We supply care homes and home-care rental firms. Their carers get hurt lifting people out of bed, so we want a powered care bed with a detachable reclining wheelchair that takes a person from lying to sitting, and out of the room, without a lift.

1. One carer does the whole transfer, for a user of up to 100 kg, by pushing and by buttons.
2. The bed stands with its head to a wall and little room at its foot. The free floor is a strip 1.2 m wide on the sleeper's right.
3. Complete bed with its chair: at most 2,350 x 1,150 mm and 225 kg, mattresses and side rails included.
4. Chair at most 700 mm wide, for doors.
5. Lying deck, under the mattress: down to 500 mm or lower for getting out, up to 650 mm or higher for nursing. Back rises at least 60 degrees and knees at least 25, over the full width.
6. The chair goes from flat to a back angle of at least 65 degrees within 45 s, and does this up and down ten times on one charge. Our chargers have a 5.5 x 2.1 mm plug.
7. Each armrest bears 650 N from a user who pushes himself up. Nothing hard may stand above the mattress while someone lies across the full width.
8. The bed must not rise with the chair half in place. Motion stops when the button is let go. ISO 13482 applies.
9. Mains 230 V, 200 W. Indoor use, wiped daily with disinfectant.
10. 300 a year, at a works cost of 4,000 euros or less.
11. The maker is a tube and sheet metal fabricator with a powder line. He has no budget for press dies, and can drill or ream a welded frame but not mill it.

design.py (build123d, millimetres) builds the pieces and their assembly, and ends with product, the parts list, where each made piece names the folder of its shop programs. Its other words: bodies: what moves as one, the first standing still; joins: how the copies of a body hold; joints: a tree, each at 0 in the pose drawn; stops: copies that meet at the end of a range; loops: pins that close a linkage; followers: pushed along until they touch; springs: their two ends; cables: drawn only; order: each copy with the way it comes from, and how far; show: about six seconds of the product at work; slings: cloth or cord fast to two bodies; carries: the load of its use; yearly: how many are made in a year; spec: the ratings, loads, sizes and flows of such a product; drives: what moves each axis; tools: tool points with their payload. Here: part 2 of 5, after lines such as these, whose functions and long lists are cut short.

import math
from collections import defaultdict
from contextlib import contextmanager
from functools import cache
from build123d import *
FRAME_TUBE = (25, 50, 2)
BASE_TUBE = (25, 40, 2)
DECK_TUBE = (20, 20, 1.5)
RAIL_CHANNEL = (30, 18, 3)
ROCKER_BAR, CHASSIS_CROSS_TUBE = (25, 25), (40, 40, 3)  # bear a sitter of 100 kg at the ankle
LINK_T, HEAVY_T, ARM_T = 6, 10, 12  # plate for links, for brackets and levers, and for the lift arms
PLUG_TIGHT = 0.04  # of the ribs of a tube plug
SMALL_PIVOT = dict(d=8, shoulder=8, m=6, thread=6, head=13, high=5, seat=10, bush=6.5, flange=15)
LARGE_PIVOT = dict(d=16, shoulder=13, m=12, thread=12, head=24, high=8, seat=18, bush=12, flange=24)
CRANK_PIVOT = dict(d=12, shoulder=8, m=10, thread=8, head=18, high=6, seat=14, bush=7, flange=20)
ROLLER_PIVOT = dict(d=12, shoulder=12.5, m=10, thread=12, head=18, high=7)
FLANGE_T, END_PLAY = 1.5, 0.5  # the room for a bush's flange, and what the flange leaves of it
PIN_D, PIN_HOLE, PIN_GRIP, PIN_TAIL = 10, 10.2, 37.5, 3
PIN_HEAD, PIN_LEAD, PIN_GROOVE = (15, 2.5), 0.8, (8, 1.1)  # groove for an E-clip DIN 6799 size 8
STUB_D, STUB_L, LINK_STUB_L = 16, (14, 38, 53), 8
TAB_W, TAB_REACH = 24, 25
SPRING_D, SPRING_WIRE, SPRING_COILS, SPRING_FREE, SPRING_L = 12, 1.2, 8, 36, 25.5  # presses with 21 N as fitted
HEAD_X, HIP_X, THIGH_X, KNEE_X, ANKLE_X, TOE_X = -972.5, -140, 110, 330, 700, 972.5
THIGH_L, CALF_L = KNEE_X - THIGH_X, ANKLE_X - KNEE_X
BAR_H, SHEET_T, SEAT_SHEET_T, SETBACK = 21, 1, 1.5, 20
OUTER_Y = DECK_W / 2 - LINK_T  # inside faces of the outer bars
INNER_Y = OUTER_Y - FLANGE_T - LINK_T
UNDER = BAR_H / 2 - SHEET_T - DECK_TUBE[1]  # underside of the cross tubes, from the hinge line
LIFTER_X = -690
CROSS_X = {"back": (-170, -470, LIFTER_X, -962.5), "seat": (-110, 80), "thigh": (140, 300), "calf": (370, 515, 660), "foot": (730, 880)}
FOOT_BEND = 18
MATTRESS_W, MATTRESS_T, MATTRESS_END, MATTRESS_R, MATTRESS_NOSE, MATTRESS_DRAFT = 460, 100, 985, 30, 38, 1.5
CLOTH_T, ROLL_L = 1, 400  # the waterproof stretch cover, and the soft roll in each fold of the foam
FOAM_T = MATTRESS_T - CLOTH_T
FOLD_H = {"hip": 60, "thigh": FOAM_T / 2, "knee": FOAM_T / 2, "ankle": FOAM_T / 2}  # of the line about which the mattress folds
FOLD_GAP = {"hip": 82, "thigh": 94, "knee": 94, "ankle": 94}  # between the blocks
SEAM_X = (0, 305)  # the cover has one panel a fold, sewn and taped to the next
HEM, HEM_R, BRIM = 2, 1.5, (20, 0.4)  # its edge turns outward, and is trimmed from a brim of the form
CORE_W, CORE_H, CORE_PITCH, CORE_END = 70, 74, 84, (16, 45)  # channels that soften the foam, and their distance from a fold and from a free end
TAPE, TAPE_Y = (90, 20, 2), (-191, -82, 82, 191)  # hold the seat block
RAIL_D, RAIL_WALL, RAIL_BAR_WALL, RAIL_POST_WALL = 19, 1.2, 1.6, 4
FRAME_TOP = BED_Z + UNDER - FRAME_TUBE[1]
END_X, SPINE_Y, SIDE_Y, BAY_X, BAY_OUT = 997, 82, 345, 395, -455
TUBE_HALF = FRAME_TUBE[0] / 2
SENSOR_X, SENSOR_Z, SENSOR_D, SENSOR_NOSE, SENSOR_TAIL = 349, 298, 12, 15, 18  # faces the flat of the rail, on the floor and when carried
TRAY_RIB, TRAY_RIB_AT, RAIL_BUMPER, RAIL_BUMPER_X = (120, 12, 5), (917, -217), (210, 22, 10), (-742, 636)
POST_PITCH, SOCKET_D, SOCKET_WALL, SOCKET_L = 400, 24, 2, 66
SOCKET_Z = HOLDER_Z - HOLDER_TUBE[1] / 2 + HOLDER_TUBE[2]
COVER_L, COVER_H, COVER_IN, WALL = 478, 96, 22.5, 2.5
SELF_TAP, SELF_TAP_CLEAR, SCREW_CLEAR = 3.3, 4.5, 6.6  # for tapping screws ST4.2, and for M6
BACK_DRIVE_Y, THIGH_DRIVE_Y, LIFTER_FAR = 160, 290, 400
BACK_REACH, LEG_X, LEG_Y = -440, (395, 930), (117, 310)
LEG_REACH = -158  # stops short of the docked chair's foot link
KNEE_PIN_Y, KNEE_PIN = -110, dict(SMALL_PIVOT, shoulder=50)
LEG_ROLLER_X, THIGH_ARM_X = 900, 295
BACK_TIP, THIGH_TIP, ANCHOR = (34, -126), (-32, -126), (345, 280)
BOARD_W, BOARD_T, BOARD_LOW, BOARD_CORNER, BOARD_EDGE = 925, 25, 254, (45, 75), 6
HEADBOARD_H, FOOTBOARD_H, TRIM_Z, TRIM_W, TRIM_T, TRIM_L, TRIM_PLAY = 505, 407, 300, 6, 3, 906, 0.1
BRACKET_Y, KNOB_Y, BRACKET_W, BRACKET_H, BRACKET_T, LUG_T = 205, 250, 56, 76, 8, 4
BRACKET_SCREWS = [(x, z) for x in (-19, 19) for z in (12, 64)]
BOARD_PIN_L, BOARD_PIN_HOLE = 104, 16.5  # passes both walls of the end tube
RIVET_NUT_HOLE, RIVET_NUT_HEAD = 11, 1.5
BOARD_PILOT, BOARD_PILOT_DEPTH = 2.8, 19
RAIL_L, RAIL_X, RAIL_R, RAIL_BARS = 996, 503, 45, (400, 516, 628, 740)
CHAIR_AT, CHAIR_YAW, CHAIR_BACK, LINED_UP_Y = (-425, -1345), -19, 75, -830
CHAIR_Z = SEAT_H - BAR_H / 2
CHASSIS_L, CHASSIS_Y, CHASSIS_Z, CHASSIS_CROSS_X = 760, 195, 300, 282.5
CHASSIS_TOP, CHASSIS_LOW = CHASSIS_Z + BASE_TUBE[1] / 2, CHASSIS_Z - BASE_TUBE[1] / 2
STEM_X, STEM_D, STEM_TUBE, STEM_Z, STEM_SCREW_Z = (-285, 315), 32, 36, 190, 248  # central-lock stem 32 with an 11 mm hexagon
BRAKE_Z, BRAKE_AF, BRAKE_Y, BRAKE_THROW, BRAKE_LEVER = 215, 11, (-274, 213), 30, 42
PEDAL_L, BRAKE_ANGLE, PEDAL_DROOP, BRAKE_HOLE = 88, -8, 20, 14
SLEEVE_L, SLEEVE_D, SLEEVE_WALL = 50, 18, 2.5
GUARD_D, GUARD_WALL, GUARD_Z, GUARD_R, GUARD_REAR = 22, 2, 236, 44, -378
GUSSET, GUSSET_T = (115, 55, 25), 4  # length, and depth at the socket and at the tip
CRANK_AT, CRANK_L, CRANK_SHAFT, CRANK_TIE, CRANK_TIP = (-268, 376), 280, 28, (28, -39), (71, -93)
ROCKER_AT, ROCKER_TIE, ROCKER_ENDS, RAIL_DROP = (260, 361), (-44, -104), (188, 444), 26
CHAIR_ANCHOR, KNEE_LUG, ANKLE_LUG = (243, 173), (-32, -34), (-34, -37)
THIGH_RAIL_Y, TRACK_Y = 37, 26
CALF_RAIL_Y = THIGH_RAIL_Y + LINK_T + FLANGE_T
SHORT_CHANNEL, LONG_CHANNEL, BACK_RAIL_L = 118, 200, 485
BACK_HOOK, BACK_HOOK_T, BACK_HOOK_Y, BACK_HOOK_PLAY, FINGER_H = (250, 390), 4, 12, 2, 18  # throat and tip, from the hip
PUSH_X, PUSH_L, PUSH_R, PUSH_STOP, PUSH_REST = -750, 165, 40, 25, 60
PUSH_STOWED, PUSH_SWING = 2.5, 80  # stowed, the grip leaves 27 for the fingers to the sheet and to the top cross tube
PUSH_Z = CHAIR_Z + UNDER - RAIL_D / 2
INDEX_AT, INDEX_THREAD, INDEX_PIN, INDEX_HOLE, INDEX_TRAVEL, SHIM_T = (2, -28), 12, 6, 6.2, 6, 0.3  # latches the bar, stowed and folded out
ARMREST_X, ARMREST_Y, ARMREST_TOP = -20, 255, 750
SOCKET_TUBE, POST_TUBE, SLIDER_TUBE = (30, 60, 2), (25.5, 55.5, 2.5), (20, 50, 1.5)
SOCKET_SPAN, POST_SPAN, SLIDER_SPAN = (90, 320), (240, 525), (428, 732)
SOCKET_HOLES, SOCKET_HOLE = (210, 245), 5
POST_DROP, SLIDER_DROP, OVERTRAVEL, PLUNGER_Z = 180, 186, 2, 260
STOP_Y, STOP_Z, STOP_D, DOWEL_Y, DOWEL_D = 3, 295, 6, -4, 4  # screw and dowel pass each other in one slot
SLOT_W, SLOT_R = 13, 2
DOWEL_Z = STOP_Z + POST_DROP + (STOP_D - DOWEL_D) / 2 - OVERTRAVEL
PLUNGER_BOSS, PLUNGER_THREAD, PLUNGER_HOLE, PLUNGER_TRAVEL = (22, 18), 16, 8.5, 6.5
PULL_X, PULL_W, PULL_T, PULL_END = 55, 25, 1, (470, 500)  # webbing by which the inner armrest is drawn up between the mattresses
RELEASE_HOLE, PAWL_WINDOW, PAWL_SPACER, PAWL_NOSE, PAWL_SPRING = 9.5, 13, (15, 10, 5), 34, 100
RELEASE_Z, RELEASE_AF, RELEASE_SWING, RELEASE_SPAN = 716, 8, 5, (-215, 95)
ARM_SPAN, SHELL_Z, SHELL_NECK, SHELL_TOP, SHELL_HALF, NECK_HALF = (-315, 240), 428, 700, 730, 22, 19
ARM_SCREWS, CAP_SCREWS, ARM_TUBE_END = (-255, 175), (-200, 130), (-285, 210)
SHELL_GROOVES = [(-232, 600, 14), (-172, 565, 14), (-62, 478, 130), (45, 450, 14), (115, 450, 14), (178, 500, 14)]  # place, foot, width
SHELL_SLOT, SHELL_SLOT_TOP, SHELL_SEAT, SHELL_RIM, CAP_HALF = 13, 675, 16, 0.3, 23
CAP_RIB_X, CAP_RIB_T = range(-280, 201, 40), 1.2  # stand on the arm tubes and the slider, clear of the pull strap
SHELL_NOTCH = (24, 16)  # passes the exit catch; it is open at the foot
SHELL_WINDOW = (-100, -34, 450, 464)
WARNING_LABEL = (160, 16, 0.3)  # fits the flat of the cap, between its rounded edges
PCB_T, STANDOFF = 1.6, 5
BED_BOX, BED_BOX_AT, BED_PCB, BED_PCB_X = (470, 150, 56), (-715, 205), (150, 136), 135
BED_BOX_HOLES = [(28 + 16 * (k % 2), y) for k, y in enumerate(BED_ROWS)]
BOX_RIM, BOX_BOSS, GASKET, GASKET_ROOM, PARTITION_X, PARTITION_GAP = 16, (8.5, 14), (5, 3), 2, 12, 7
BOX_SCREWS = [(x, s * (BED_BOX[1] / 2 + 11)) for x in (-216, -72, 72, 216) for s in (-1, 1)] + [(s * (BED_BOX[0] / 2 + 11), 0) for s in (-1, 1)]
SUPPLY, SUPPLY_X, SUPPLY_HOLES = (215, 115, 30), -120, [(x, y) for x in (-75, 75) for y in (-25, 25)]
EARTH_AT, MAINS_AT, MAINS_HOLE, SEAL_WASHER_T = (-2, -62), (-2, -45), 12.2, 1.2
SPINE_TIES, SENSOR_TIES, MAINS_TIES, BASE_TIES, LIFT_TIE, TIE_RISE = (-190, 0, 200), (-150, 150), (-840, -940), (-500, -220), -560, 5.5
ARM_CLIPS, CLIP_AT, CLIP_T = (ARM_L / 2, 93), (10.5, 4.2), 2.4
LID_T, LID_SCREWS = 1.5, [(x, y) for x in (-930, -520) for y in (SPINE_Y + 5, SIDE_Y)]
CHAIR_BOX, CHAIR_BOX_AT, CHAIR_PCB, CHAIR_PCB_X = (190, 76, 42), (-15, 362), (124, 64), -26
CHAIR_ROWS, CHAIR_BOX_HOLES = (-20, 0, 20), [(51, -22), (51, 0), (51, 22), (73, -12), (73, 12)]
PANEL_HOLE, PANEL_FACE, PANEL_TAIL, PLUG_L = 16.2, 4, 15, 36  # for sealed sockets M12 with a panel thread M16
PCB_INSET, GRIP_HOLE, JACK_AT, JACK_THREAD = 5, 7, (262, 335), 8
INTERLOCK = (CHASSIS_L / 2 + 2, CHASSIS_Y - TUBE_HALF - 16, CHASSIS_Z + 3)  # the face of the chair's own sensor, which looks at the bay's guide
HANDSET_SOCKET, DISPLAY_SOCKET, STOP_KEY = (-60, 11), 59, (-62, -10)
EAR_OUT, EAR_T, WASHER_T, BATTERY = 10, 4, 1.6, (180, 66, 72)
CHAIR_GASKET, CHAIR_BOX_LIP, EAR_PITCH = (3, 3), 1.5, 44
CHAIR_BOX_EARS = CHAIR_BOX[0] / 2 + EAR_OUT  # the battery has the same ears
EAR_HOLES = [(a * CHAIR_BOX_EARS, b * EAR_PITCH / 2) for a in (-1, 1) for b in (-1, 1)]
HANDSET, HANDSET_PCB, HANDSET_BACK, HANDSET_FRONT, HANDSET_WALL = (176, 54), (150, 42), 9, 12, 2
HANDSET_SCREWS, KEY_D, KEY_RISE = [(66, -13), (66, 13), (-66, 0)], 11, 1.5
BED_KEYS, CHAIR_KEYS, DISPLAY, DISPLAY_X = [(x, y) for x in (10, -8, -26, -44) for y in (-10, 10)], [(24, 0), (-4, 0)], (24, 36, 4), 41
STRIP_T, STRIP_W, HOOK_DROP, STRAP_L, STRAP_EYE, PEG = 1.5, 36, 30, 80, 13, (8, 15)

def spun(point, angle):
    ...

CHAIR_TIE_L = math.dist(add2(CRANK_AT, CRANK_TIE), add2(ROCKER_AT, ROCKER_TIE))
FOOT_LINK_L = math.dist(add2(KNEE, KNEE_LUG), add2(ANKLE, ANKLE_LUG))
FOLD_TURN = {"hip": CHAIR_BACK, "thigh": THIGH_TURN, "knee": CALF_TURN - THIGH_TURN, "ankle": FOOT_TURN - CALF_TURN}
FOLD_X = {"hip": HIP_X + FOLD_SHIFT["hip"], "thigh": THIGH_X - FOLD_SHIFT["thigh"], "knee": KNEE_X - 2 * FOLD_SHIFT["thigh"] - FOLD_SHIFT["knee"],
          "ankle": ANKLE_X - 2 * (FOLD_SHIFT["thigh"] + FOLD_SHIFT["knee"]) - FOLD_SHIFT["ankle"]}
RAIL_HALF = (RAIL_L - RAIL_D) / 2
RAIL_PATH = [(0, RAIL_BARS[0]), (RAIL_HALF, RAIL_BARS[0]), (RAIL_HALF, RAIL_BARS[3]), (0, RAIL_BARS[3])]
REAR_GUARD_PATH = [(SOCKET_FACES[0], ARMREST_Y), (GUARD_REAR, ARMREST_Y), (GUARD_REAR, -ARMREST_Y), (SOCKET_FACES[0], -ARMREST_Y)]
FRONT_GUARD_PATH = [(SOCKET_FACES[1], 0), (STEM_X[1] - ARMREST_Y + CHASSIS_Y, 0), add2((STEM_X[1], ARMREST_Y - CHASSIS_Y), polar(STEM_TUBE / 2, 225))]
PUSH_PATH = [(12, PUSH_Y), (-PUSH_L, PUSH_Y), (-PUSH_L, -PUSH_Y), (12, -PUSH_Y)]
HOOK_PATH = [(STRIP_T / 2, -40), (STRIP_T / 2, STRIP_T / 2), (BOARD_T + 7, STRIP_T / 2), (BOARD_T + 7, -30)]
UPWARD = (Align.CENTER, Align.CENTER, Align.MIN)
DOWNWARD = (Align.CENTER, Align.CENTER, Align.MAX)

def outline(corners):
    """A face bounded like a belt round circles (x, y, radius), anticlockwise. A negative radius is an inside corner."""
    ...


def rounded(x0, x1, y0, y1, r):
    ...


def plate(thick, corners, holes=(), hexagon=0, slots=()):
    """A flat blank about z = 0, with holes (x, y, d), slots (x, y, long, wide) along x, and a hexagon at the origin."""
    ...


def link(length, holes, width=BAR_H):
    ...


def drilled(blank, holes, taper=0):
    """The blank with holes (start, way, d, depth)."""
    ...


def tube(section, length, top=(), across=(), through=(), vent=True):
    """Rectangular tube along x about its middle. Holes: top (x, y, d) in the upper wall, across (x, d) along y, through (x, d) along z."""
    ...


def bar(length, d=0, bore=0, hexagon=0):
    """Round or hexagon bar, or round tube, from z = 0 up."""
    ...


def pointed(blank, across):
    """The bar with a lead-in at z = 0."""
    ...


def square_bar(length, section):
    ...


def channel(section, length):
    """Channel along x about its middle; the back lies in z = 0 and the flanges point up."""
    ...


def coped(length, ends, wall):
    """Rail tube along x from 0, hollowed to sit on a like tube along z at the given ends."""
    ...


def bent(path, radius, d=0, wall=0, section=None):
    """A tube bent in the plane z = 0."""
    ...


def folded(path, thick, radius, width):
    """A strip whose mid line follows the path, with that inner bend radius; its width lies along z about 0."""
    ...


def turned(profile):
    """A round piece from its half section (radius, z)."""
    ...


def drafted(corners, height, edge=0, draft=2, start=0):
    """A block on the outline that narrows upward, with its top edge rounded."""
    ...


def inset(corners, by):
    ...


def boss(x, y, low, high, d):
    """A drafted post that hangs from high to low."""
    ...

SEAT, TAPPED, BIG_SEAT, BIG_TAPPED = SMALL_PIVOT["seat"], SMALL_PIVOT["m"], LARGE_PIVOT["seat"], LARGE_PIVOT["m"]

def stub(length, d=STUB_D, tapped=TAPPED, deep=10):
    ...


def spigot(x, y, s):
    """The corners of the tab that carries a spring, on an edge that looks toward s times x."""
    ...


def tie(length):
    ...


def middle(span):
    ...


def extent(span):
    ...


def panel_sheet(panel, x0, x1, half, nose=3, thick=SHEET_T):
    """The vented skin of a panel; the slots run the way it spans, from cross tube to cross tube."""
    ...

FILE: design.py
def make_seat_sheet():
    return panel_sheet("seat", HIP_X + SETBACK, THIGH_X - SETBACK, INNER_Y, thick=SEAT_SHEET_T)


def make_thigh_sheet():
    return panel_sheet("thigh", THIGH_X + SETBACK, KNEE_X - SETBACK, OUTER_Y)


def make_calf_sheet():
    return panel_sheet("calf", KNEE_X + SETBACK, ANKLE_X - SETBACK, INNER_Y)


def make_foot_sheet():
    return panel_sheet("foot", ANKLE_X + SETBACK, TOE_X - LINK_T, OUTER_Y, FOOT_BEND)


# ======== Back and leg lifters ========
BACK_SPINE_X, BACK_SPINE_Y = (LIFTER_X + TUBE_HALF, HIP_X - 22), (BACK_DRIVE_Y, SIDE_Y + 20)
THIGH_SPINE_X = (THIGH_X + 22, THIGH_ARM_X - TUBE_HALF)


def make_back_lifter_arm():
    return tube(BASE_TUBE, LIFTER_FAR - BACK_REACH, vent=False)


def make_back_lifter_spine():
    return tube(BASE_TUBE, extent(BACK_SPINE_X), vent=False)


def make_back_crank():
    corners = [(0, 0, 11), (-16, -18, -6), (-125, -28, 4), (-125, -44, 4), (-45, -75, -25), (*BACK_TIP, 14), (19, -66, -8)]
    return plate(LINK_T, corners, [(0, 0, PIN_HOLE), (*BACK_TIP, PIN_HOLE)])


def make_leg_lifter_arm():
    return tube(BASE_TUBE, LIFTER_FAR - LEG_REACH, vent=False)


def make_thigh_lifter_spine():
    return tube(BASE_TUBE, extent(THIGH_SPINE_X), vent=False)


def make_thigh_crank():
    corners = [(0, 0, 11), (-19, -66, -8), (*THIGH_TIP, 14), (45, -75, -25), (105, -44, 4), (105, -28, 4), (16, -18, -6)]
    return plate(LINK_T, corners, [(0, 0, PIN_HOLE), (*THIGH_TIP, PIN_HOLE)])


def make_leg_lifter_rail():
    return tube(BASE_TUBE, extent(LEG_X) - BASE_TUBE[0])


# ======== Boards and side rails ========
def board_outline(height):
    top, low = BOARD_CORNER
    return [(low - BOARD_W / 2, low, low), (BOARD_W / 2 - low, low, low), (BOARD_W / 2 - top, height - top, top), (top - BOARD_W / 2, height - top, top)]


BRACKET_Z = FRAME_TOP + RIVET_NUT_HEAD + LUG_T
BOARD_PILOTS = [(s * BRACKET_Y + x, BRACKET_Z + z - BOARD_LOW) for s in (-1, 1) for x, z in BRACKET_SCREWS]


def end_board(height):
    """The inner face lies in z = 0."""
    with BuildPart() as part:
        extrude(outline(board_outline(height)), BOARD_T, dir=(0, 0, 1))
        fillet(part.faces().filter_by(Axis.Z).edges(), BOARD_EDGE)
    return drilled(part.part, [((x, y, 0), (0, 0, 1), BOARD_PILOT, BOARD_PILOT_DEPTH) for x, y in BOARD_PILOTS])


def make_headboard():
    return end_board(HEADBOARD_H)


def make_footboard():
    with BuildPart() as part:
        add(end_board(FOOTBOARD_H))
        with Locations((0, TRIM_Z, BOARD_T)):
            Box(BOARD_W, TRIM_W + TRIM_PLAY, TRIM_T, align=DOWNWARD, mode=Mode.SUBTRACT)
    return part.part


def make_footboard_trim():
    with BuildPart() as part:
        Box(TRIM_L, TRIM_W, TRIM_T, align=DOWNWARD)
    return part.part


def make_board_plate():
    return plate(BRACKET_T, rounded(-BRACKET_W / 2, BRACKET_W / 2, 0, BRACKET_H, 4), [(x, z, SELF_TAP_CLEAR) for x, z in BRACKET_SCREWS])


def make_board_pin():
    return pointed(bar(BOARD_PIN_L, STUB_D), STUB_D)


def make_board_lug():
    knob = KNOB_Y - BRACKET_Y
    return plate(LUG_T, rounded(-TUBE_HALF, STUB_D / 2 + BRACKET_T - 0.5, -BRACKET_W / 2, knob + 14, 4), [(0, 0, STUB_D + 0.2), (0, knob, 9)])


def make_rail_bow():
    return bent(RAIL_PATH, RAIL_R, RAIL_D, RAIL_WALL)


def make_rail_bar():
    return coped(2 * RAIL_HALF, (0, 2 * RAIL_HALF), RAIL_BAR_WALL)


def make_rail_strut():
    return coped(extent(RAIL_BARS), (0, extent(RAIL_BARS)), RAIL_POST_WALL)


def make_rail_post():
    return coped(RAIL_BARS[0] - SOCKET_Z, (0,), RAIL_POST_WALL)


# ======== Chair base and brake ========
def make_chassis_rail():
    return tube(BASE_TUBE, CHASSIS_L, vent=False)


def make_chassis_cross_tube():
    return tube(CHASSIS_CROSS_TUBE, 2 * CHASSIS_Y - BASE_TUBE[0])


def make_caster_post():
    holes = [((0, -STEM_TUBE / 2, BRAKE_Z - STEM_Z), (0, 1, 0), BRAKE_HOLE, STEM_TUBE), ((STEM_TUBE / 2, 0, STEM_SCREW_Z - STEM_Z), (-1, 0, 0), SCREW_CLEAR, 6)]
    return drilled(bar(CHASSIS_LOW - STEM_Z, STEM_TUBE, STEM_D), holes)


def make_side_plate():
    x, z = CHAIR_BOX_AT
    front, top = CROSS_X["seat"][1] + 20, CHAIR_Z + UNDER
    corners = [(CRANK_AT[0] - 24, CHASSIS_TOP, 0), (front + 25, CHASSIS_TOP, 0), (front - 8, top - 8, 8), (CROSS_X["seat"][0] - 8, top - 8, 8), (HIP_X - 5, top - 6, -8), (*CRANK_AT, 14)]
    holes = [(*CRANK_AT, CRANK_PIVOT["seat"]), (-190, 354, 40)]
    holes += [(x + dx, z + dz, TAPPED) for dx, dz in EAR_HOLES]
    return plate(LINK_T, corners, holes)


def make_charger_tab():
    foot = CHASSIS_TOP - JACK_AT[1]
    return plate(LINK_T, [(0, 0, TAB_W / 2), (-TAB_W / 2, foot, 0), (TAB_W / 2, foot, 0)], [(0, 0, JACK_THREAD)])


def make_interlock_tab():
    face = CHASSIS_Y - TUBE_HALF - INTERLOCK[1]
    return plate(LINK_T, [(0, 0, 10), (face, -9, 0), (face, 9, 0)], [(0, 0, SENSOR_D)])


def make_rocker_bracket():
    face, top = CHASSIS_CROSS_X - CHASSIS_CROSS_TUBE[0] / 2 - ROCKER_AT[0], CHASSIS_TOP - ROCKER_AT[1]
    corners = [(0, 0, 11), (face - 10, top - 28, 4), (face, top - 34, 0), (face, top, 0), (face + CHASSIS_CROSS_TUBE[0] - 6, top, 0)]
    return plate(LINK_T, corners, [(0, 0, CRANK_PIVOT["seat"])])


def make_chair_fork():
    x, top, half = CHASSIS_CROSS_X - CHAIR_ANCHOR[0], CHASSIS_LOW - CHAIR_ANCHOR[1], CHASSIS_CROSS_TUBE[0] / 2
    return plate(LINK_T, [(0, 0, 14), (x + half - 12, 35, 12), (x + half, top, 0), (x - half, top, 0)], [(0, 0, PIN_HOLE)])


def make_rail_lug():
    face = -SETBACK
    return plate(LINK_T, [(0, 0, 10), (face, 8, 0), (face, -8, 0)], [(0, 0, TAPPED)])


def make_rear_guard():
    return bent(REAR_GUARD_PATH, GUARD_R, GUARD_D, GUARD_WALL)


def make_front_guard():
    return bent(FRONT_GUARD_PATH, GUARD_R, GUARD_D, GUARD_WALL)


def make_guard_gusset():
    long, root, tip = GUSSET
    return plate(GUSSET_T, [(0, 0, 0), (0, -root, 0), (long - 6, 6 - tip, 6), (long, 0, 0)])


def make_guard_stay():
    return bar(STEM_X[0] - GUARD_REAR - (GUARD_D + STEM_TUBE) / 2, STUB_D)


def make_brake_shaft():
    return pointed(bar(extent(BRAKE_Y), hexagon=BRAKE_AF), BRAKE_AF)


def make_brake_sleeve():
    return bar(SLEEVE_L, SLEEVE_D, SLEEVE_D - 2 * SLEEVE_WALL)


HUB_R, SET_SCREW = 14, 5


def shaft_lever(corners, holes=()):
    """A lever on the hexagon shaft, with a set screw on one flat."""
    return drilled(plate(HEAVY_T, [(0, 0, HUB_R), *corners], holes, BRAKE_AF + 0.2), [((0, HUB_R, 0), (0, -1, 0), SET_SCREW, HUB_R)])


def make_brake_lever():
    return shaft_lever([(BRAKE_LEVER, 0, 9)], [(BRAKE_LEVER, 0, TAPPED)])


def make_pedal_arm():
    return shaft_lever([(*spun((x, y), -PEDAL_DROOP), r) for x, y, r in [(26, -16, -10), (PEDAL_L + 20, -4, 2), (PEDAL_L + 20, 4, 2), (26, 16, -10)]])


def make_brake_link():
    return link(extent(STEM_X), (SEAT, SEAT), 20)


def pedal_pad_skin():
    with BuildPart() as part:
        add(drafted(rounded(-27, 27, -19, 19, 8), 15, 3, 3))
        with GridLocations(7, 1, 6, 1):
            add(drafted(rounded(-1.8, 1.8, -13, 13, 1.2), 16.5, 0, 5, 15))
    return part.part


def make_pedal_pad():
    with BuildPart() as part:
        add(pedal_pad_skin())
        with Locations((-5, 0, 0)):
            Box(54, HEAVY_T, 11, align=UPWARD, mode=Mode.SUBTRACT)
        for s in (-1, 1):
            add(Pos(0, s * 11.5, 0) * drafted(rounded(-21, 21, -3.5, 3.5, 3), 11, 0, 3), mode=Mode.SUBTRACT)
    return part.part


# ======== Chair linkage ========
CRANK_SHAFT_L = 2 * (CHASSIS_Y - LINK_T / 2 - FLANGE_T)
EAR_REAR = (16, UNDER + 3, -3)


def make_crank_shaft():
    return stub(CRANK_SHAFT_L, CRANK_SHAFT, CRANK_PIVOT["m"], 14)


def make_crank_plate():
    return plate(LINK_T, [(0, 0, 22), (*CRANK_TIP, 13)], [(0, 0, CRANK_SHAFT + 0.2), (*CRANK_TIE, PIN_HOLE), (*CRANK_TIP, PIN_HOLE)])


def make_crank_arm():
    """Its eye is open at the back, where the tie rod passes."""
    return plate(ARM_T, [(-6, -21, 0), (CRANK_L, 0, 13), (-6, 21, 0)], [(0, 0, CRANK_SHAFT + 0.2), (CRANK_L, 0, STUB_D + 0.2)])


def make_back_hook():
    """Its finger lies behind the crank's stub from 15 degrees up, so that the push bar drives the chassis.
    Flat, the stub has run out past the tip, and the bed's lifter can raise the panel."""
    near, far = CROSS_X["back"][0] - HIP_X - DECK_TUBE[0] / 2, CROSS_X["back"][1] - HIP_X + DECK_TUBE[0] / 2
    (throat, tip), top = BACK_HOOK, UNDER + FINGER_H
    finger = -RAIL_DROP - STUB_D / 2 - BACK_HOOK_PLAY
    corners = [(near, top, 0), (far, top, 0), (far, UNDER, 0), (-throat, (UNDER + finger) / 2, (finger - UNDER) / 2), (15 - tip, finger, 0), (3 - tip, finger - 8, 3),
               (22 - throat, finger - FINGER_H + 12, 12), (50 - throat, UNDER - 12, -12), (near, UNDER, 0)]
    return plate(BACK_HOOK_T, corners)


def make_back_rail_plate():
    """Humped where it passes over the crank shaft."""
    over, low = CRANK_AT[0] - HIP_X, 4 - RAIL_DROP - RAIL_CHANNEL[0] / 2
    corners = [(0, 0, 11), (-EAR_REAR[0], *EAR_REAR[1:]), (over + 80, UNDER + 6, -6), (over + 55, -4, 10), (over - 55, -4, 10), (over - 85, UNDER + 6, -6),
               (4 - BACK_RAIL_L, UNDER - 4, 4), (4 - BACK_RAIL_L, low, 4), (over - 85, low, 4), (over, -63, -40), (-22, -22, 6)]
    return plate(LINK_T, corners, [(0, 0, SEAT)])


def make_chair_tie_rod():
    return tie(CHAIR_TIE_L)


def make_rocker_bar():
    return square_bar(extent(ROCKER_ENDS) - STUB_D, ROCKER_BAR)


def make_seat_cross_bar():
    """Solid, for it carries the hinge of the thigh rail."""
    return square_bar(2 * INNER_Y, DECK_TUBE[:2])


def make_rocker_cheek():
    return plate(LINK_T, [(*ROCKER_TIE, 13), (0, 0, 14), (22, 28, 4), (-30, 28, 4)], [(0, 0, CRANK_PIVOT["m"]), (*ROCKER_TIE, PIN_HOLE)])


def make_thigh_rail_plate():
    corners = [(0, 0, 11), (22, -32, 6), (THIGH_L + KNEE_LUG[0], KNEE_LUG[1], 11), (THIGH_L, 0, 11), (THIGH_L - EAR_REAR[0], *EAR_REAR[1:]), EAR_REAR]
    return plate(LINK_T, corners, [(0, 0, SEAT), (THIGH_L, 0, TAPPED)])


def make_calf_rail_plate():
    half = [EAR_REAR, (0, 0, 11), (20, -18, 6), (33, -36, -12), (54, -31, 6)]
    return plate(LINK_T, half + [(CALF_L - x, y, r) for x, y, r in half[::-1]], [(0, 0, SEAT), (CALF_L, 0, SEAT)])


def make_foot_support_plate():
    return plate(LINK_T, [(0, 0, 11), (-17, -10, -4), (*ANKLE_LUG, 11), (195, UNDER - 6, 6), EAR_REAR], [(0, 0, TAPPED)])


def make_short_channel():
    return channel(RAIL_CHANNEL, SHORT_CHANNEL)


def make_long_channel():
    return channel(RAIL_CHANNEL, LONG_CHANNEL)


def make_narrow_bridge():
    return tube(DECK_TUBE, 2 * THIGH_RAIL_Y)


def make_wide_bridge():
    return tube(DECK_TUBE, 2 * CALF_RAIL_Y)


def make_foot_link():
    return link(FOOT_LINK_L, (SEAT, SEAT), 20)


def make_push_bar():
    return bent(PUSH_PATH, PUSH_R, RAIL_D, RAIL_WALL)


def make_push_bar_bracket():
    """The index pin rides over its face from one hole to the other."""
    top = CHAIR_Z - BAR_H / 2 - PUSH_Z
    stowed, midway, out = (spun(INDEX_AT, angle) for angle in (PUSH_STOWED, (PUSH_STOWED + PUSH_SWING) / 2, PUSH_SWING))
    return plate(LINK_T, [(-25, top, 0), (*stowed, 8), (*midway, 8), (out[0] + 11, top, 0)], [(0, 0, SEAT), (*stowed, INDEX_HOLE), (*out, INDEX_HOLE)])


def make_index_lug():
    return plate(LINK_T, [(-22, 0, 6), (*INDEX_AT, 11), (0, 0, 13)], [(0, 0, STUB_D + 0.2), (*INDEX_AT, INDEX_THREAD)])

# ======== Armrests ========
def make_armrest_socket():
    """Drawn along x, which stands upright in the chair; +z looks to the rear."""
    low, half = middle(SOCKET_SPAN), SOCKET_TUBE[1] / 2
    blank = tube(SOCKET_TUBE, extent(SOCKET_SPAN), [(STOP_Z - low, STOP_Y, SCREW_CLEAR)], [(z - low, SOCKET_HOLE) for z in SOCKET_HOLES])
    return drilled(blank, [((PLUNGER_Z - low, 0, -half), (0, 0, 1), PLUNGER_HOLE, SOCKET_TUBE[2])])


# The slot in the rear wall. Both stages rise past their latches, and sink back onto them.
POST_SLOT = (DOWEL_Z - SLIDER_DROP - DOWEL_D / 2, DOWEL_Z + OVERTRAVEL + DOWEL_D / 2)
POST_OVERTRAVEL = STOP_Z - STOP_D / 2 - POST_SLOT[0]


def make_armrest_post():
    half, wall = POST_TUBE[1] / 2, POST_TUBE[2]
    with BuildPart() as part:
        add(tube(POST_TUBE, extent(POST_SPAN), vent=False))
        with BuildSketch(Plane.XY.offset(half)):
            with Locations((middle(POST_SLOT) - middle(POST_SPAN), 0)):
                RectangleRounded(extent(POST_SLOT), SLOT_W, SLOT_R)
        extrude(amount=-wall, mode=Mode.SUBTRACT)
    return drilled(part.part, [((PLUNGER_Z - middle(POST_SPAN), 0, -half), (0, 0, 1), PLUNGER_HOLE, wall)])


def make_armrest_slider():
    low, (wide, deep, wall) = middle(SLIDER_SPAN), SLIDER_TUBE
    blank = tube(SLIDER_TUBE, extent(SLIDER_SPAN), across=[(RELEASE_Z - low, RELEASE_HOLE)])
    return drilled(blank, [((POST_SPAN[1] + 4 - low, 0, -deep / 2), (0, 0, 1), PAWL_WINDOW, wall), ((DOWEL_Z - low, DOWEL_Y, -deep / 2), (0, 0, 1), DOWEL_D, deep)])


ARM_TUBES = [(ARM_TUBE_END[0], -SLIDER_TUBE[1] / 2), (SLIDER_TUBE[1] / 2, ARM_TUBE_END[1])]
ARM_TUBE_Z = SLIDER_SPAN[1] - DECK_TUBE[1] / 2


def arm_tube(k, top=()):
    x = middle(ARM_TUBES[k])
    return tube(DECK_TUBE, extent(ARM_TUBES[k]), [(at - x, 0, SELF_TAP) for at in top], [(ARM_SCREWS[k] - x, SELF_TAP)], [(CAP_SCREWS[k] - x, SELF_TAP_CLEAR)])


def make_rear_arm_tube():
    return arm_tube(0)


def make_front_arm_tube():
    return arm_tube(1, [PULL_X])


def make_plunger_boss():
    return bar(PLUNGER_BOSS[1], PLUNGER_BOSS[0], PLUNGER_THREAD)


SLIDER_INSIDE, POST_INSIDE = (section[1] / 2 - section[2] for section in (SLIDER_TUBE, POST_TUBE))


def make_armrest_pawl():
    """Hangs inside the slider; its nose stands on the post's rim, and its sole follows the circle in which it swings."""
    low, wall, rim = POST_SPAN[1] - RELEASE_Z, SLIDER_INSIDE, POST_INSIDE
    heel, back = -low * math.sin(math.radians(RELEASE_SWING)) - wall, SPRING_L - wall
    corners = [(0, 0, 10), (back - 10, 20 - PAWL_SPRING, -10), *spigot(back, -PAWL_SPRING, -1), (back - 10, -20 - PAWL_SPRING, -10), (heel + 3, low + 3, 3), (rim, low, 0),
               (PAWL_NOSE, -math.sqrt(rim**2 + low**2 - PAWL_NOSE**2), 0), (PAWL_NOSE, low + 6, 0), (wall, low + 8, 0), (wall, low + 22, 0), (back + 24, low + 50, -10), (back + 4, 20 - PAWL_SPRING, 10)]
    return plate(LINK_T, corners, hexagon=RELEASE_AF + 0.2)


def make_pawl_spacer():
    outside, bore, long = PAWL_SPACER
    return bar(long, outside, bore)


RELEASE_Y = (-NECK_HALF - 0.3, SHELL_HALF + 0.5)


def make_release_shaft():
    return drilled(pointed(bar(extent(RELEASE_Y), hexagon=RELEASE_AF), RELEASE_AF + 1), [((0, 0, 0), (0, 0, 1), 4, 10)])


def make_release_bar():
    return plate(4, [(RELEASE_SPAN[0], -12, 7), (RELEASE_SPAN[1], -10, 7), (0, 0, 8)])


SHELL_CORNERS = [(ARM_SPAN[0] + 14, SHELL_NECK - 12, 14), (-222, 585, 25), (-175, 515, -30), (-108, SHELL_Z + 22, 22), (160, SHELL_Z + 25, 25), (ARM_SPAN[1] - 30, 505, 30), (ARM_SPAN[1] - 12, SHELL_NECK - 10, 12)]
NECK_CORNERS = rounded(ARM_SPAN[0] + 12, ARM_SPAN[1] - 4, SHELL_NECK - 25, SHELL_TOP + 20, 12)


def groove(x, foot, width, grow, floor):
    """A rib groove that widens toward the shell's face."""
    with BuildPart() as part:
        extrude(Pos(0, 0, floor) * outline(rounded(x - width / 2 - grow, x + width / 2 + grow, foot - grow, SHELL_NECK - 20 + grow, 5 + grow)), WALL + 0.5, dir=(0, 0, 1), taper=-30)
    return part.part


def shell_skin():
    with BuildPart() as part:
        add(drafted(SHELL_CORNERS, SHELL_HALF, 8, 3))
        add(drafted(NECK_CORNERS, NECK_HALF, 7, 3))
        for row in SHELL_GROOVES:
            add(groove(*row, 0, SHELL_HALF - WALL), mode=Mode.SUBTRACT)
        with Locations(*[(x, ARM_TUBE_Z, SHELL_SEAT) for x in ARM_SCREWS]):
            Cone(4.5, 4.8, 6, align=UPWARD, mode=Mode.SUBTRACT)
        split(bisect_by=Plane.XY.offset(SHELL_RIM))
    return part.part


def make_left_armrest_shell():
    """Half of a cover; a shadow gap about z = 0 parts it from the other. Slots in the ends pass the guard rail, the open foot the socket."""
    with BuildPart() as room:
        add(drafted(inset(SHELL_CORNERS, WALL), SHELL_HALF - WALL, 8 - WALL, 3))
        add(drafted(inset(NECK_CORNERS, WALL), NECK_HALF - WALL, 7 - WALL, 3))
        for row in SHELL_GROOVES:
            add(groove(*row, 1.5, SHELL_HALF - 2 * WALL), mode=Mode.SUBTRACT)
        for x in ARM_SCREWS:
            add(boss(x, ARM_TUBE_Z, DECK_TUBE[0] / 2, NECK_HALF, 11), mode=Mode.SUBTRACT)
    with BuildPart() as part:
        add(shell_skin())
        add(room.part, mode=Mode.SUBTRACT)
        add(drafted(rounded(-400, 400, 300, SHELL_SLOT_TOP, 20), SHELL_SLOT, 8, 3), mode=Mode.SUBTRACT)
        add(drafted(rounded(-40, 40, 300, SHELL_Z + 16, 8), SHELL_HALF - 2 * WALL - 0.5, 0, 3), mode=Mode.SUBTRACT)
        add(drafted(rounded(-SHELL_NOTCH[0] / 2, SHELL_NOTCH[0] / 2, 300, SHELL_Z + SHELL_NOTCH[1], 5), 2 * SHELL_HALF, 0, 2), mode=Mode.SUBTRACT)
        add(drafted(rounded(*SHELL_WINDOW, 5), 2 * SHELL_HALF, 0, 2), mode=Mode.SUBTRACT)
        add(drafted(rounded(-400, 400, SHELL_TOP - 2, 900, 20), 2 * SHELL_HALF, 0, 2), mode=Mode.SUBTRACT)
        for x, y, d in [(0, RELEASE_Z, 10), *[(x, ARM_TUBE_Z, SELF_TAP_CLEAR) for x in ARM_SCREWS]]:
            with Locations((x, y)):
                Cylinder(d / 2, 3 * SHELL_HALF, mode=Mode.SUBTRACT)
    return part.part


def make_right_armrest_shell():
    with BuildPart() as part:
        add(make_left_armrest_shell())
        mirror(about=Plane.XY, mode=Mode.REPLACE)
    return part.part


CAP_CORNERS = rounded(ARM_SPAN[0] - 4, ARM_SPAN[1] + 3, -CAP_HALF, CAP_HALF, 20)
CAP_H = ARMREST_TOP - SHELL_TOP


def cap_skin():
    return drafted(CAP_CORNERS, CAP_H, 13)


def make_armrest_cap():
    """Cross ribs lead the user's weight into the steel beneath it."""
    seat = SLIDER_SPAN[1] - SHELL_TOP
    with BuildPart() as room:
        add(drafted(inset(CAP_CORNERS, WALL), CAP_H - WALL, 13 - WALL))
        with BuildSketch(Plane.XY.offset(seat)):
            with Locations(*[(x, 0) for x in CAP_RIB_X]):
                Rectangle(CAP_RIB_T, 2 * CAP_HALF)
        extrude(amount=CAP_H - seat, taper=-0.6, mode=Mode.SUBTRACT)
    with BuildPart() as part:
        add(cap_skin())
        add(room.part, mode=Mode.SUBTRACT)
        for x in CAP_SCREWS:
            add(boss(x, 0, seat, CAP_H - 1, 8.5))
    return drilled(part.part, [((x, 0, seat), (0, 0, 1), SELF_TAP, CAP_H - seat - WALL) for x in CAP_SCREWS], taper=0.6)


# ======== Mattresses ========
# Five cored foam blocks, glued to a soft roll at each fold, in one cover. Both halves have the same core
FOLDS = {"hip": ("back", "seat"), "thigh": ("seat", "thigh"), "knee": ("thigh", "calf"), "ankle": ("calf", "foot")}
BLOCK_ENDS = [-MATTRESS_END, *[FOLD_X[fold] + s * FOLD_GAP[fold] / 2 for fold in FOLDS for s in (-1, 1)], MATTRESS_END]
BLOCKS = dict(zip(CROSS_X, zip(BLOCK_ENDS[::2], BLOCK_ENDS[1::2])))


def folded_by(fold, angle):
    line = Pos(FOLD_X[fold], 0, FOLD_H[fold])
    return line * Rot(0, -angle, 0) * line.inverse()


SITTING = {"back": folded_by("hip", -CHAIR_BACK), "seat": Location()}
for fold, (before, block) in list(FOLDS.items())[1:]:
    SITTING[block] = SITTING[before] * folded_by(fold, FOLD_TURN[fold])


def fold_radius(fold):
    """Of the fold's line in the sitting chair; it is negative at the knee."""
    return FOLD_GAP[fold] / 2 / math.tan(math.radians(FOLD_TURN[fold] / 2))


@cache
def flat_mattress(inside=CLOTH_T, brim=False):
    """Lies on z = 0, so far inside the cover's face."""
    plan, (wide, deep) = rounded(-MATTRESS_END, MATTRESS_END, -MATTRESS_W / 2, MATTRESS_W / 2, MATTRESS_NOSE), BRIM
    with BuildPart() as part:
        add(drafted(inset(plan, HEM + inside), MATTRESS_T - inside, MATTRESS_R - inside, MATTRESS_DRAFT))
        if brim:
            with Locations((0, 0, -deep)):
                Box(2 * (MATTRESS_END + wide), MATTRESS_W + 2 * wide, deep + CLOTH_T - inside, align=UPWARD)
            fillet(part.faces().filter_by(Axis.Z).sort_by(Axis.Z)[1].inner_wires()[0].edges(), HEM_R + inside)
    return part.part


def block_length(flat, block):
    """What lies between the block's folds."""
    with BuildPart() as part:
        add(flat)
        for x, keep in zip(BLOCKS[block], (Keep.TOP, Keep.BOTTOM)):
            if abs(x) < MATTRESS_END:
                split(bisect_by=Plane.YZ.offset(x), keep=keep)
    return part.part


def sitting(flat):
    """Bends a flat shape as the mattress lies in the chair."""
    with BuildPart() as part:
        add(SITTING["back"] * block_length(flat, "back"))
        for fold, (before, block) in FOLDS.items():
            x, turn = BLOCKS[before][1], FOLD_TURN[fold]
            centre = Axis((x, 0, FOLD_H[fold] + fold_radius(fold)), (0, -turn, 0)).located(SITTING[before])
            revolve(SITTING[before] * block_length(flat, before).faces().sort_by(Axis.X)[-1], centre, abs(turn))
            add(SITTING[block] * block_length(flat, block))
    return part.part


@cache
def whole_cover(owner):
    """Before it is trimmed into panels. The bed's lies flat, the chair's sits."""
    with BuildPart() as part:
        add(flat_mattress(0, True))
        add(flat_mattress(CLOTH_T, True), mode=Mode.SUBTRACT)
    return part.part if owner == "bed" else sitting(part.part)


def cover_form(owner):
    return flat_mattress(CLOTH_T, True) if owner == "bed" else sitting(flat_mattress(CLOTH_T, True))


SITTING_ENDS = [(SITTING[block] * Pos(s * MATTRESS_END, 0, CLOTH_T)).position.X for block, s in (("back", -1), ("foot", 1))]
ANKLE_SEAM = math.floor(Plane(SITTING["thigh"]).intersect(Axis((SEAM_X[1], 0, 0), (0, 0, 1))).Z)  # level with the foot of the seam before it


def cover_panel(owner, fold):
    """Glued to the blocks, and free over the fold between them."""
    head, toe = (-MATTRESS_END, MATTRESS_END) if owner == "bed" else SITTING_ENDS
    span = {"hip": (head, SEAM_X[0]), "thigh": SEAM_X}.get(fold, (SEAM_X[1], toe))
    with BuildPart() as part:
        add(whole_cover(owner))
        with Locations((middle(span), 0, 0)):
            Box(extent(span), MATTRESS_W, 2 * MATTRESS_END, mode=Mode.INTERSECT)
        if owner == "chair" and fold in ("knee", "ankle"):
            split(bisect_by=Plane.XY.offset(ANKLE_SEAM), keep=Keep.TOP if fold == "knee" else Keep.BOTTOM)
    return part.part


def make_bed_hip_cover():
    return cover_panel("bed", "hip")


def make_bed_thigh_cover():
    return cover_panel("bed", "thigh")


def make_bed_knee_cover():
    return cover_panel("bed", "knee")


def make_chair_hip_cover():
    return cover_panel("chair", "hip")


def make_chair_thigh_cover():
    return cover_panel("chair", "thigh")


def make_chair_knee_cover():
    return cover_panel("chair", "knee")


def make_chair_ankle_cover():
    return cover_panel("chair", "ankle")


def foam_block(name, pitch=CORE_PITCH, channels=5):
    start, end = (x - s * CORE_END[abs(x) == MATTRESS_END] for x, s in zip(BLOCKS[name], (-1, 1)))
    with BuildPart() as part:
        add(block_length(flat_mattress(), name))
        with BuildSketch():
            with Locations(((start + end) / 2, 0)), GridLocations(1, pitch, 1, channels):
                RectangleRounded(end - start, CORE_W, 8)
        extrude(amount=CORE_H, taper=2, mode=Mode.SUBTRACT)
    return part.part


def make_back_foam():
    return foam_block("back")


def make_seat_foam():
    """Recessed for its tapes, and cored only between them."""
    with BuildPart() as part:
        add(foam_block("seat", middle(TAPE_Y[2:]), 3))
        with Locations(*[(middle(BLOCKS["seat"]), y) for y in TAPE_Y]):
            Box(extent(BLOCKS["seat"]), TAPE[1] + 1, TAPE[2] + SEAT_SHEET_T - SHEET_T, align=UPWARD, mode=Mode.SUBTRACT)
    return part.part


def make_thigh_foam():
    return foam_block("thigh")


def make_calf_foam():
    return foam_block("calf")


def make_foot_foam():
    return foam_block("foot")


# ======== Control boxes and handsets ========
def pcb_holes(size):
    return [(a * (size[0] / 2 - PCB_INSET), b * (size[1] / 2 - PCB_INSET)) for a in (-1, 1) for b in (-1, 1)]


def box_corners(size, radius=8):
    return rounded(-size[0] / 2, size[0] / 2, -size[1] / 2, size[1] / 2, radius)


def gasket_seat(size, section):
    return inset(box_corners(size), WALL - section[0] - 0.5)


GASKET_SEAT, CHAIR_GASKET_SEAT = gasket_seat(BED_BOX, GASKET), gasket_seat(CHAIR_BOX, CHAIR_GASKET)
EARS = rounded(-CHAIR_BOX_EARS - 8, CHAIR_BOX_EARS + 8, -EAR_PITCH / 2 - 8, EAR_PITCH / 2 + 8, 8)


def chair_box_skin():
    with BuildPart() as part:
        add(drafted(box_corners(CHAIR_BOX), CHAIR_BOX[2], 5, 1.5))
        add(drafted(inset(CHAIR_GASKET_SEAT, -CHAIR_BOX_LIP), GASKET_ROOM + WALL))
        add(drafted(EARS, EAR_T))
    return part.part


def bed_box_skin():
    d, high = BOX_BOSS
    with BuildPart() as part:
        add(drafted(box_corners(BED_BOX), BED_BOX[2], 5, 1.5))
        add(drafted(inset(GASKET_SEAT, -WALL), GASKET_ROOM + WALL))
        add(drafted(inset(box_corners(BED_BOX), -BOX_RIM), WALL))
        with Locations(*BOX_SCREWS):
            Cone(d / 2 + 0.25, d / 2, high, align=UPWARD)
    return part.part


def control_box(skin, size, pcb, pcb_x, sockets):
    """An open tub with its rim in z = 0; the board hangs under its floor."""
    floor = size[2] - WALL
    posts = [(pcb_x + x, y) for x, y in pcb_holes(pcb)]
    with BuildPart() as part:
        add(skin)
        add(drafted(inset(box_corners(size), WALL), floor, 5 - WALL, 1.5), mode=Mode.SUBTRACT)
        for x, y in posts:
            add(boss(x, y, floor - STANDOFF - 3, floor + 1, 6))
    holes = [((x, y, floor - STANDOFF - 3), (0, 0, 1), 2.3, STANDOFF + 3.5) for x, y in posts]
    return drilled(part.part, holes + [((x, y, floor), (0, 0, 1), PANEL_HOLE, WALL) for x, y in sockets])


def make_bed_control_box():
    """Sealed against its lid by a gasket, with the screws outside it. A partition parts the mains from the board."""
    floor = BED_BOX[2] - WALL
    with BuildPart() as part:
        add(control_box(bed_box_skin(), BED_BOX, BED_PCB, BED_PCB_X, BED_BOX_HOLES))
        add(drafted(GASKET_SEAT, GASKET_ROOM), mode=Mode.SUBTRACT)
        with BuildSketch(Plane.XY.offset(PARTITION_GAP)):
            with Locations((PARTITION_X, 0)):
                Rectangle(1.2, BED_BOX[1])
        extrude(amount=floor + 1 - PARTITION_GAP, taper=-0.5)
        add(bed_box_skin(), mode=Mode.INTERSECT)
    blank = drilled(part.part, [((*MAINS_AT, floor), (0, 0, 1), MAINS_HOLE, WALL)])
    return drilled(blank, [((x, y, 0), (0, 0, 1), SELF_TAP + 0.1, BOX_BOSS[1] - 1.5) for x, y in BOX_SCREWS], taper=0.5)


def make_chair_control_box():
    """Sealed against the side plate by a gasket, with the screws outside it."""
    with BuildPart() as part:
        add(control_box(chair_box_skin(), CHAIR_BOX, CHAIR_PCB, CHAIR_PCB_X, CHAIR_BOX_HOLES))
        add(drafted(CHAIR_GASKET_SEAT, GASKET_ROOM), mode=Mode.SUBTRACT)
    return drilled(part.part, [((x, y, 0), (0, 0, 1), SCREW_CLEAR, EAR_T) for x, y in EAR_HOLES])


def make_control_box_lid():
    """Inside the gasket it has only the holes of screws that stand on sealing washers."""
    (x, y), reach = BED_BOX_AT, BED_BOX[0] / 2 + BOX_RIM + 2
    holes = LID_SCREWS + [(x + dx, y - dy) for dx, dy in [*BOX_SCREWS, EARTH_AT, *[(SUPPLY_X + dx, dy) for dx, dy in SUPPLY_HOLES]]]
    return plate(LID_T, rounded(x - reach, x + reach, SPINE_Y - 1, SIDE_Y + 9, 5), [(*at, SELF_TAP_CLEAR) for at in holes])


def circuit_board(size, holes):
    with BuildPart() as part:
        with BuildSketch():
            RectangleRounded(*size, 3)
            with Locations(*holes):
                Circle(1.6, mode=Mode.SUBTRACT)
        extrude(amount=PCB_T)
    return part.part


def make_bed_controller_board():
    return circuit_board(BED_PCB, pcb_holes(BED_PCB))


def make_chair_controller_board():
    return circuit_board(CHAIR_PCB, pcb_holes(CHAIR_PCB))


def make_bed_handset_board():
    return circuit_board(HANDSET_PCB, HANDSET_SCREWS)


def make_chair_handset_board():
    return circuit_board(HANDSET_PCB, HANDSET_SCREWS)


def handset_skin(depth):
    return drafted(box_corners(HANDSET, 14), depth, 4)


def handset_shell(depth, seat):
    """Parted at z = 0; posts reach to the seat, and the cord leaves at -x."""
    with BuildPart() as part:
        add(handset_skin(depth))
        add(drafted(inset(box_corners(HANDSET, 14), HANDSET_WALL), depth - HANDSET_WALL, 4 - HANDSET_WALL), mode=Mode.SUBTRACT)
        for x, y in HANDSET_SCREWS:
            add(boss(x, y, seat, depth - 1, 6.5))
    return drilled(part.part, [((-HANDSET[0] / 2, 0, 0), (1, 0, 0), GRIP_HOLE, 2 * HANDSET_WALL)])


def make_handset_back():
    return drilled(handset_shell(HANDSET_BACK, 0), [((x, y, 0), (0, 0, 1), 3.4, HANDSET_BACK) for x, y in HANDSET_SCREWS], taper=0.8)


def handset_front(keys):
    holes = [((x, y, PCB_T), (0, 0, 1), 2.3, HANDSET_FRONT - HANDSET_WALL - PCB_T) for x, y in HANDSET_SCREWS]
    return drilled(handset_shell(HANDSET_FRONT, PCB_T), holes + [((x, y, HANDSET_FRONT - HANDSET_WALL), (0, 0, 1), KEY_D + 0.6, HANDSET_WALL) for x, y in [*keys, STOP_KEY]])


def make_bed_handset_front():
    with BuildPart() as part:
        add(handset_front(BED_KEYS))
        with Locations((DISPLAY_X, 0, HANDSET_FRONT)):
            Box(DISPLAY[0] - 6, DISPLAY[1] - 6, 2 * HANDSET_WALL, mode=Mode.SUBTRACT)
    return part.part


def make_chair_handset_front():
    return handset_front(CHAIR_KEYS)


def make_handset_hook():
    return drilled(folded(HOOK_PATH, STRIP_T, STRIP_T, STRIP_W), [((0, -HOOK_DROP, y), (1, 0, 0), 3.2, STRIP_T) for x, y in HANDSET_SCREWS[:2]])


def make_handset_strap():
    half = STRIP_W / 2 - 4
    corners = [(STRAP_L, 0, 10), (30, 18, -10), (4, half, 4), (-4, half, 4), (-4, -half, 4), (4, -half, 4), (30, -18, -10)]
    return plate(STRIP_T, corners, [(STRAP_L, 0, STRAP_EYE), *[(0, y, 3.2) for x, y in HANDSET_SCREWS[:2]]])


# ======== Bought parts ========
def screw(d, length, head, high, socket=0, point=0, edge=0.5):
    """The head bears on z = 0; it has a hexagon socket or a cross recess."""
    with BuildPart() as part:
        add(turned([(0, -length), (d / 2 - (point * 0.4 or 0.1 * d), -length), (d / 2, (point or 0.1 * d) - length), (d / 2, 0), (head / 2, 0), (head / 2, high), (0, high)]))
        fillet(part.edges().group_by(Axis.Z)[-1], edge)
        with BuildSketch(Plane.XY.offset(high)):
            if socket:
                RegularPolygon(socket / 2, 6, major_radius=False)
            else:
                Rectangle(head / 2, head / 9)
                Rectangle(head / 9, head / 2)
        extrude(amount=-high / 2, mode=Mode.SUBTRACT)
    return part.part


def tapping_screw(d, length):
    return screw(d, length, 1.9 * d, 0.8 * d, point=0.8 * d, edge=0.4 * d)


def make_frame_screw():
    return tapping_screw(4.2, 13)


def make_cap_screw():
    return tapping_screw(4.2, 32)


def make_board_screw():
    return tapping_screw(4.2, 25)


def make_pcb_screw():
    return tapping_screw(2.9, 9.5)


def make_handset_screw():
    return tapping_screw(2.9, 19)


def make_button_screw():
    return screw(6, 10, 10.5, 3.3, 4, edge=2.6)


def make_cover_screw():
    return screw(6, 12, 10.5, 3.3, 4, edge=2.6)


def make_cover_washer():
    return bar(WASHER_T, 12, 6.4)


def make_small_screw():
    return screw(4, 6, 7.6, 2.2, 2.5, edge=1.8)


def make_supply_screw():
    return screw(4, 8, 7.6, 2.2, 2.5, edge=1.8)


def make_catch_screw():
    return screw(4, 10, 7.6, 2.2, 2.5, edge=1.8)


def make_frame_bolt():
    return screw(8, 16, 14, 4.4, 5, edge=3.5)


def make_pad_screw():
    """Countersunk; the top of its head lies in z = 0."""
    with BuildPart() as part:
        add(turned([(0, -8), (1.6, -8), (2, -7.6), (2, -2.48), (4.48, 0), (0, 0)]))
        with BuildSketch():
            RegularPolygon(1.25, 6, major_radius=False)
        extrude(amount=-1.8, mode=Mode.SUBTRACT)
    return part.part


def make_tray_screw():
    with BuildPart() as part:
        Cylinder(2, 8, align=DOWNWARD)
        Cylinder(7, 2, align=UPWARD)
        with BuildSketch(Plane.XZ):
            add(outline([(-3, 2, 0), (3, 2, 0), (4, 7, 4), (-4, 7, 4)]))
        extrude(amount=1, both=True)
    return part.part


def make_sealing_washer():
    return bar(SEAL_WASHER_T, 9, 4.1)


def make_stop_screw():
    return screw(6, 18, 10, 6, 5)


def make_set_screw():
    with BuildPart() as part:
        Cylinder(SET_SCREW / 2, 8, align=DOWNWARD)
        with BuildSketch():
            RegularPolygon(1.25, 6, major_radius=False)
        extrude(amount=-3, mode=Mode.SUBTRACT)
    return part.part


def shoulder_screw(size):
    """The shoulder's end seats on z = 0."""
    top = size["shoulder"] + size["high"]
    with BuildPart() as part:
        Cylinder(size["m"] / 2, size["thread"], align=DOWNWARD)
        Cylinder(size["d"] / 2 - 0.02, size["shoulder"], align=UPWARD)
        with Locations((0, 0, top)):
            Cylinder(size["head"] / 2, size["high"], align=DOWNWARD)
        chamfer(part.edges().group_by(Axis.Z)[-1] + part.edges().group_by(Axis.Z)[0], 0.6)
        with BuildSketch(Plane.XY.offset(top)):
            RegularPolygon(size["d"] / 4, 6, major_radius=False)
        extrude(amount=-0.6 * size["high"], mode=Mode.SUBTRACT)
    return part.part


def make_hinge_screw():
    return shoulder_screw(SMALL_PIVOT)


def make_crank_screw():
    return shoulder_screw(CRANK_PIVOT)


def make_lift_screw():
    return shoulder_screw(LARGE_PIVOT)


def make_roller_screw():
    return shoulder_screw(ROLLER_PIVOT)


def make_knee_pin():
    return shoulder_screw(KNEE_PIN)


def flanged_bush(size):
    bore, seat, low = size["d"] / 2 + 0.02, size["seat"] / 2, FLANGE_T - END_PLAY - size["bush"]
    return turned([(bore, low), (seat - 0.3, low), (seat, low + 0.5), (seat, 0), (size["flange"] / 2, 0), (size["flange"] / 2, FLANGE_T - END_PLAY), (bore, FLANGE_T - END_PLAY)])


def make_hinge_bush():
    return flanged_bush(SMALL_PIVOT)


def make_crank_bush():
    return flanged_bush(CRANK_PIVOT)


def make_lift_bush():
    return flanged_bush(LARGE_PIVOT)


def make_e_clip():
    with BuildPart() as part:
        with BuildSketch():
            Circle(8)
            Circle(PIN_GROOVE[0] / 2, mode=Mode.SUBTRACT)
            Rectangle(10, 6.5, align=(Align.MIN, Align.CENTER), mode=Mode.SUBTRACT)
        extrude(amount=1)
    return part.part


def make_earth_screw():
    return screw(4, 8, 7.6, 2.2, 2.5, edge=1.8)


def make_earth_nut():
    return bar(3.2, bore=4, hexagon=7)


def make_earth_lug():
    return plate(0.8, [(0, 0, 4.5), (0, 12, 2)], [(0, 0, 4.3)])


def make_handset_washer():
    return bar(0.5, 7, 3.2)


def make_shim():
    return bar(SHIM_T, 14, 8.1)


def make_cable_tie():
    """Its stem snaps into a tube's wall; the loop lies about x."""
    r, wall = SCREW_CLEAR / 2, FRAME_TUBE[2]
    with BuildPart() as part:
        add(turned([(r - 1, 0), (r - 1, -wall - 4), (r - 0.4, -wall - 4), (r + 0.4, -wall), (r, -wall), (r, 0), (r + 2, 0), (r + 2, 1.4), (0, 1.4), (0, 0)]))
        with BuildSketch(Plane.YZ):
            with Locations((0, TIE_RISE)):
                Circle(4.6)
                Circle(3.4, mode=Mode.SUBTRACT)
        extrude(amount=2.3, both=True)
    return part.part


def make_cable_clip():
    """The screw stands at the origin; the loop lies about x."""
    y, z = CLIP_AT
    with BuildPart() as part:
        with BuildSketch(Plane.YZ):
            with Locations((-6, 0)):
                Rectangle(y + 6, CLIP_T, align=(Align.MIN, Align.MIN))
            with Locations((y, z)):
                Circle(z)
                Circle(3, mode=Mode.SUBTRACT)
        extrude(amount=6, both=True)
        Cylinder(SCREW_CLEAR / 2, 2 * CLIP_T, mode=Mode.SUBTRACT)
    return part.part


def strip(size, edge=0):
    """Lies on z = 0."""
    with BuildPart() as part:
        Box(*size, align=UPWARD)
        if edge:
            fillet(part.edges().group_by(Axis.Z)[-1], edge)
    return part.part


def make_tray_rib():
    return strip(TRAY_RIB, 2)


def make_rail_bumper():
    long, wide, high = RAIL_BUMPER
    with BuildPart() as part:
        add(strip(RAIL_BUMPER, 2))
        with Locations((0, 0, high)), GridLocations(long / 4, 1, 4, 1), GridLocations(6, 1, 3, 1):
            Box(2, wide, 2, mode=Mode.SUBTRACT)
    return part.part


def make_mattress_tape():
    return strip(TAPE)


def make_warning_label():
    return strip(WARNING_LABEL)


def make_fold_roll():
    """At its free size; the blocks squeeze it."""
    with BuildPart() as part:
        Cylinder(FOAM_T / 2, ROLL_L)
        fillet(part.edges().filter_by(GeomType.CIRCLE), 5)
    return part.part


def gasket(seat, section):
    """At its free thickness, which the tub squeezes by a third."""
    wide, thick = section
    with BuildPart() as part:
        with BuildSketch():
            add(outline(inset(seat, 0.25)))
            add(outline(inset(seat, 0.25 + wide)), mode=Mode.SUBTRACT)
        extrude(amount=thick)
    return part.part


def make_box_gasket():
    return gasket(GASKET_SEAT, GASKET)


def make_chair_box_gasket():
    return gasket(CHAIR_GASKET_SEAT, CHAIR_GASKET)


def make_wave_washer():
    """The room it fills when fitted."""
    return bar(2 * END_PLAY - SHIM_T, 14, 8.4)


def make_large_washer():
    return bar(1, 12, 4.3)


def make_stop_dowel():
    return bar(52, DOWEL_D + 0.04, 2.4)


def make_rivet_nut():
    """Before it is set."""
    r = RIVET_NUT_HOLE / 2 - 0.02
    return turned([(4.5, RIVET_NUT_HEAD), (7.5, RIVET_NUT_HEAD), (7.5, 0), (r, 0), (r, -16), (r - 0.4, -16.4), (4, -16.4), (4, -6), (4.5, -6)])


def make_peg_sleeve():
    return bar(PEG[1], PEG[0], 4.3)


def make_peg_screw():
    return tapping_screw(4.2, 32)


def make_socket_plug():
    r = (SOCKET_D + PLUG_TIGHT) / 2 - SOCKET_WALL
    return turned([(0, 3), (r + 2.5, 2.5), (r + 3.5, 0), (r, 0), (r, -12), (0, -12)])


def make_round_plug():
    r = (RAIL_D + PLUG_TIGHT) / 2 - RAIL_WALL
    return turned([(0, 2), (r, 2), (RAIL_D / 2, 0), (r, 0), (r, -4), (0, -4)])


def make_mains_plug():
    with BuildPart() as part:
        add(turned([(0, 0), (18.4, 0), (18.4, 17.5), (19.75, 17.5), (19.75, 21.5), (9, 38), (5, 62), (0, 62)]))
        with GridLocations(19, 1, 2, 1):
            Cylinder(2.4, 19, align=DOWNWARD)
    return part.part
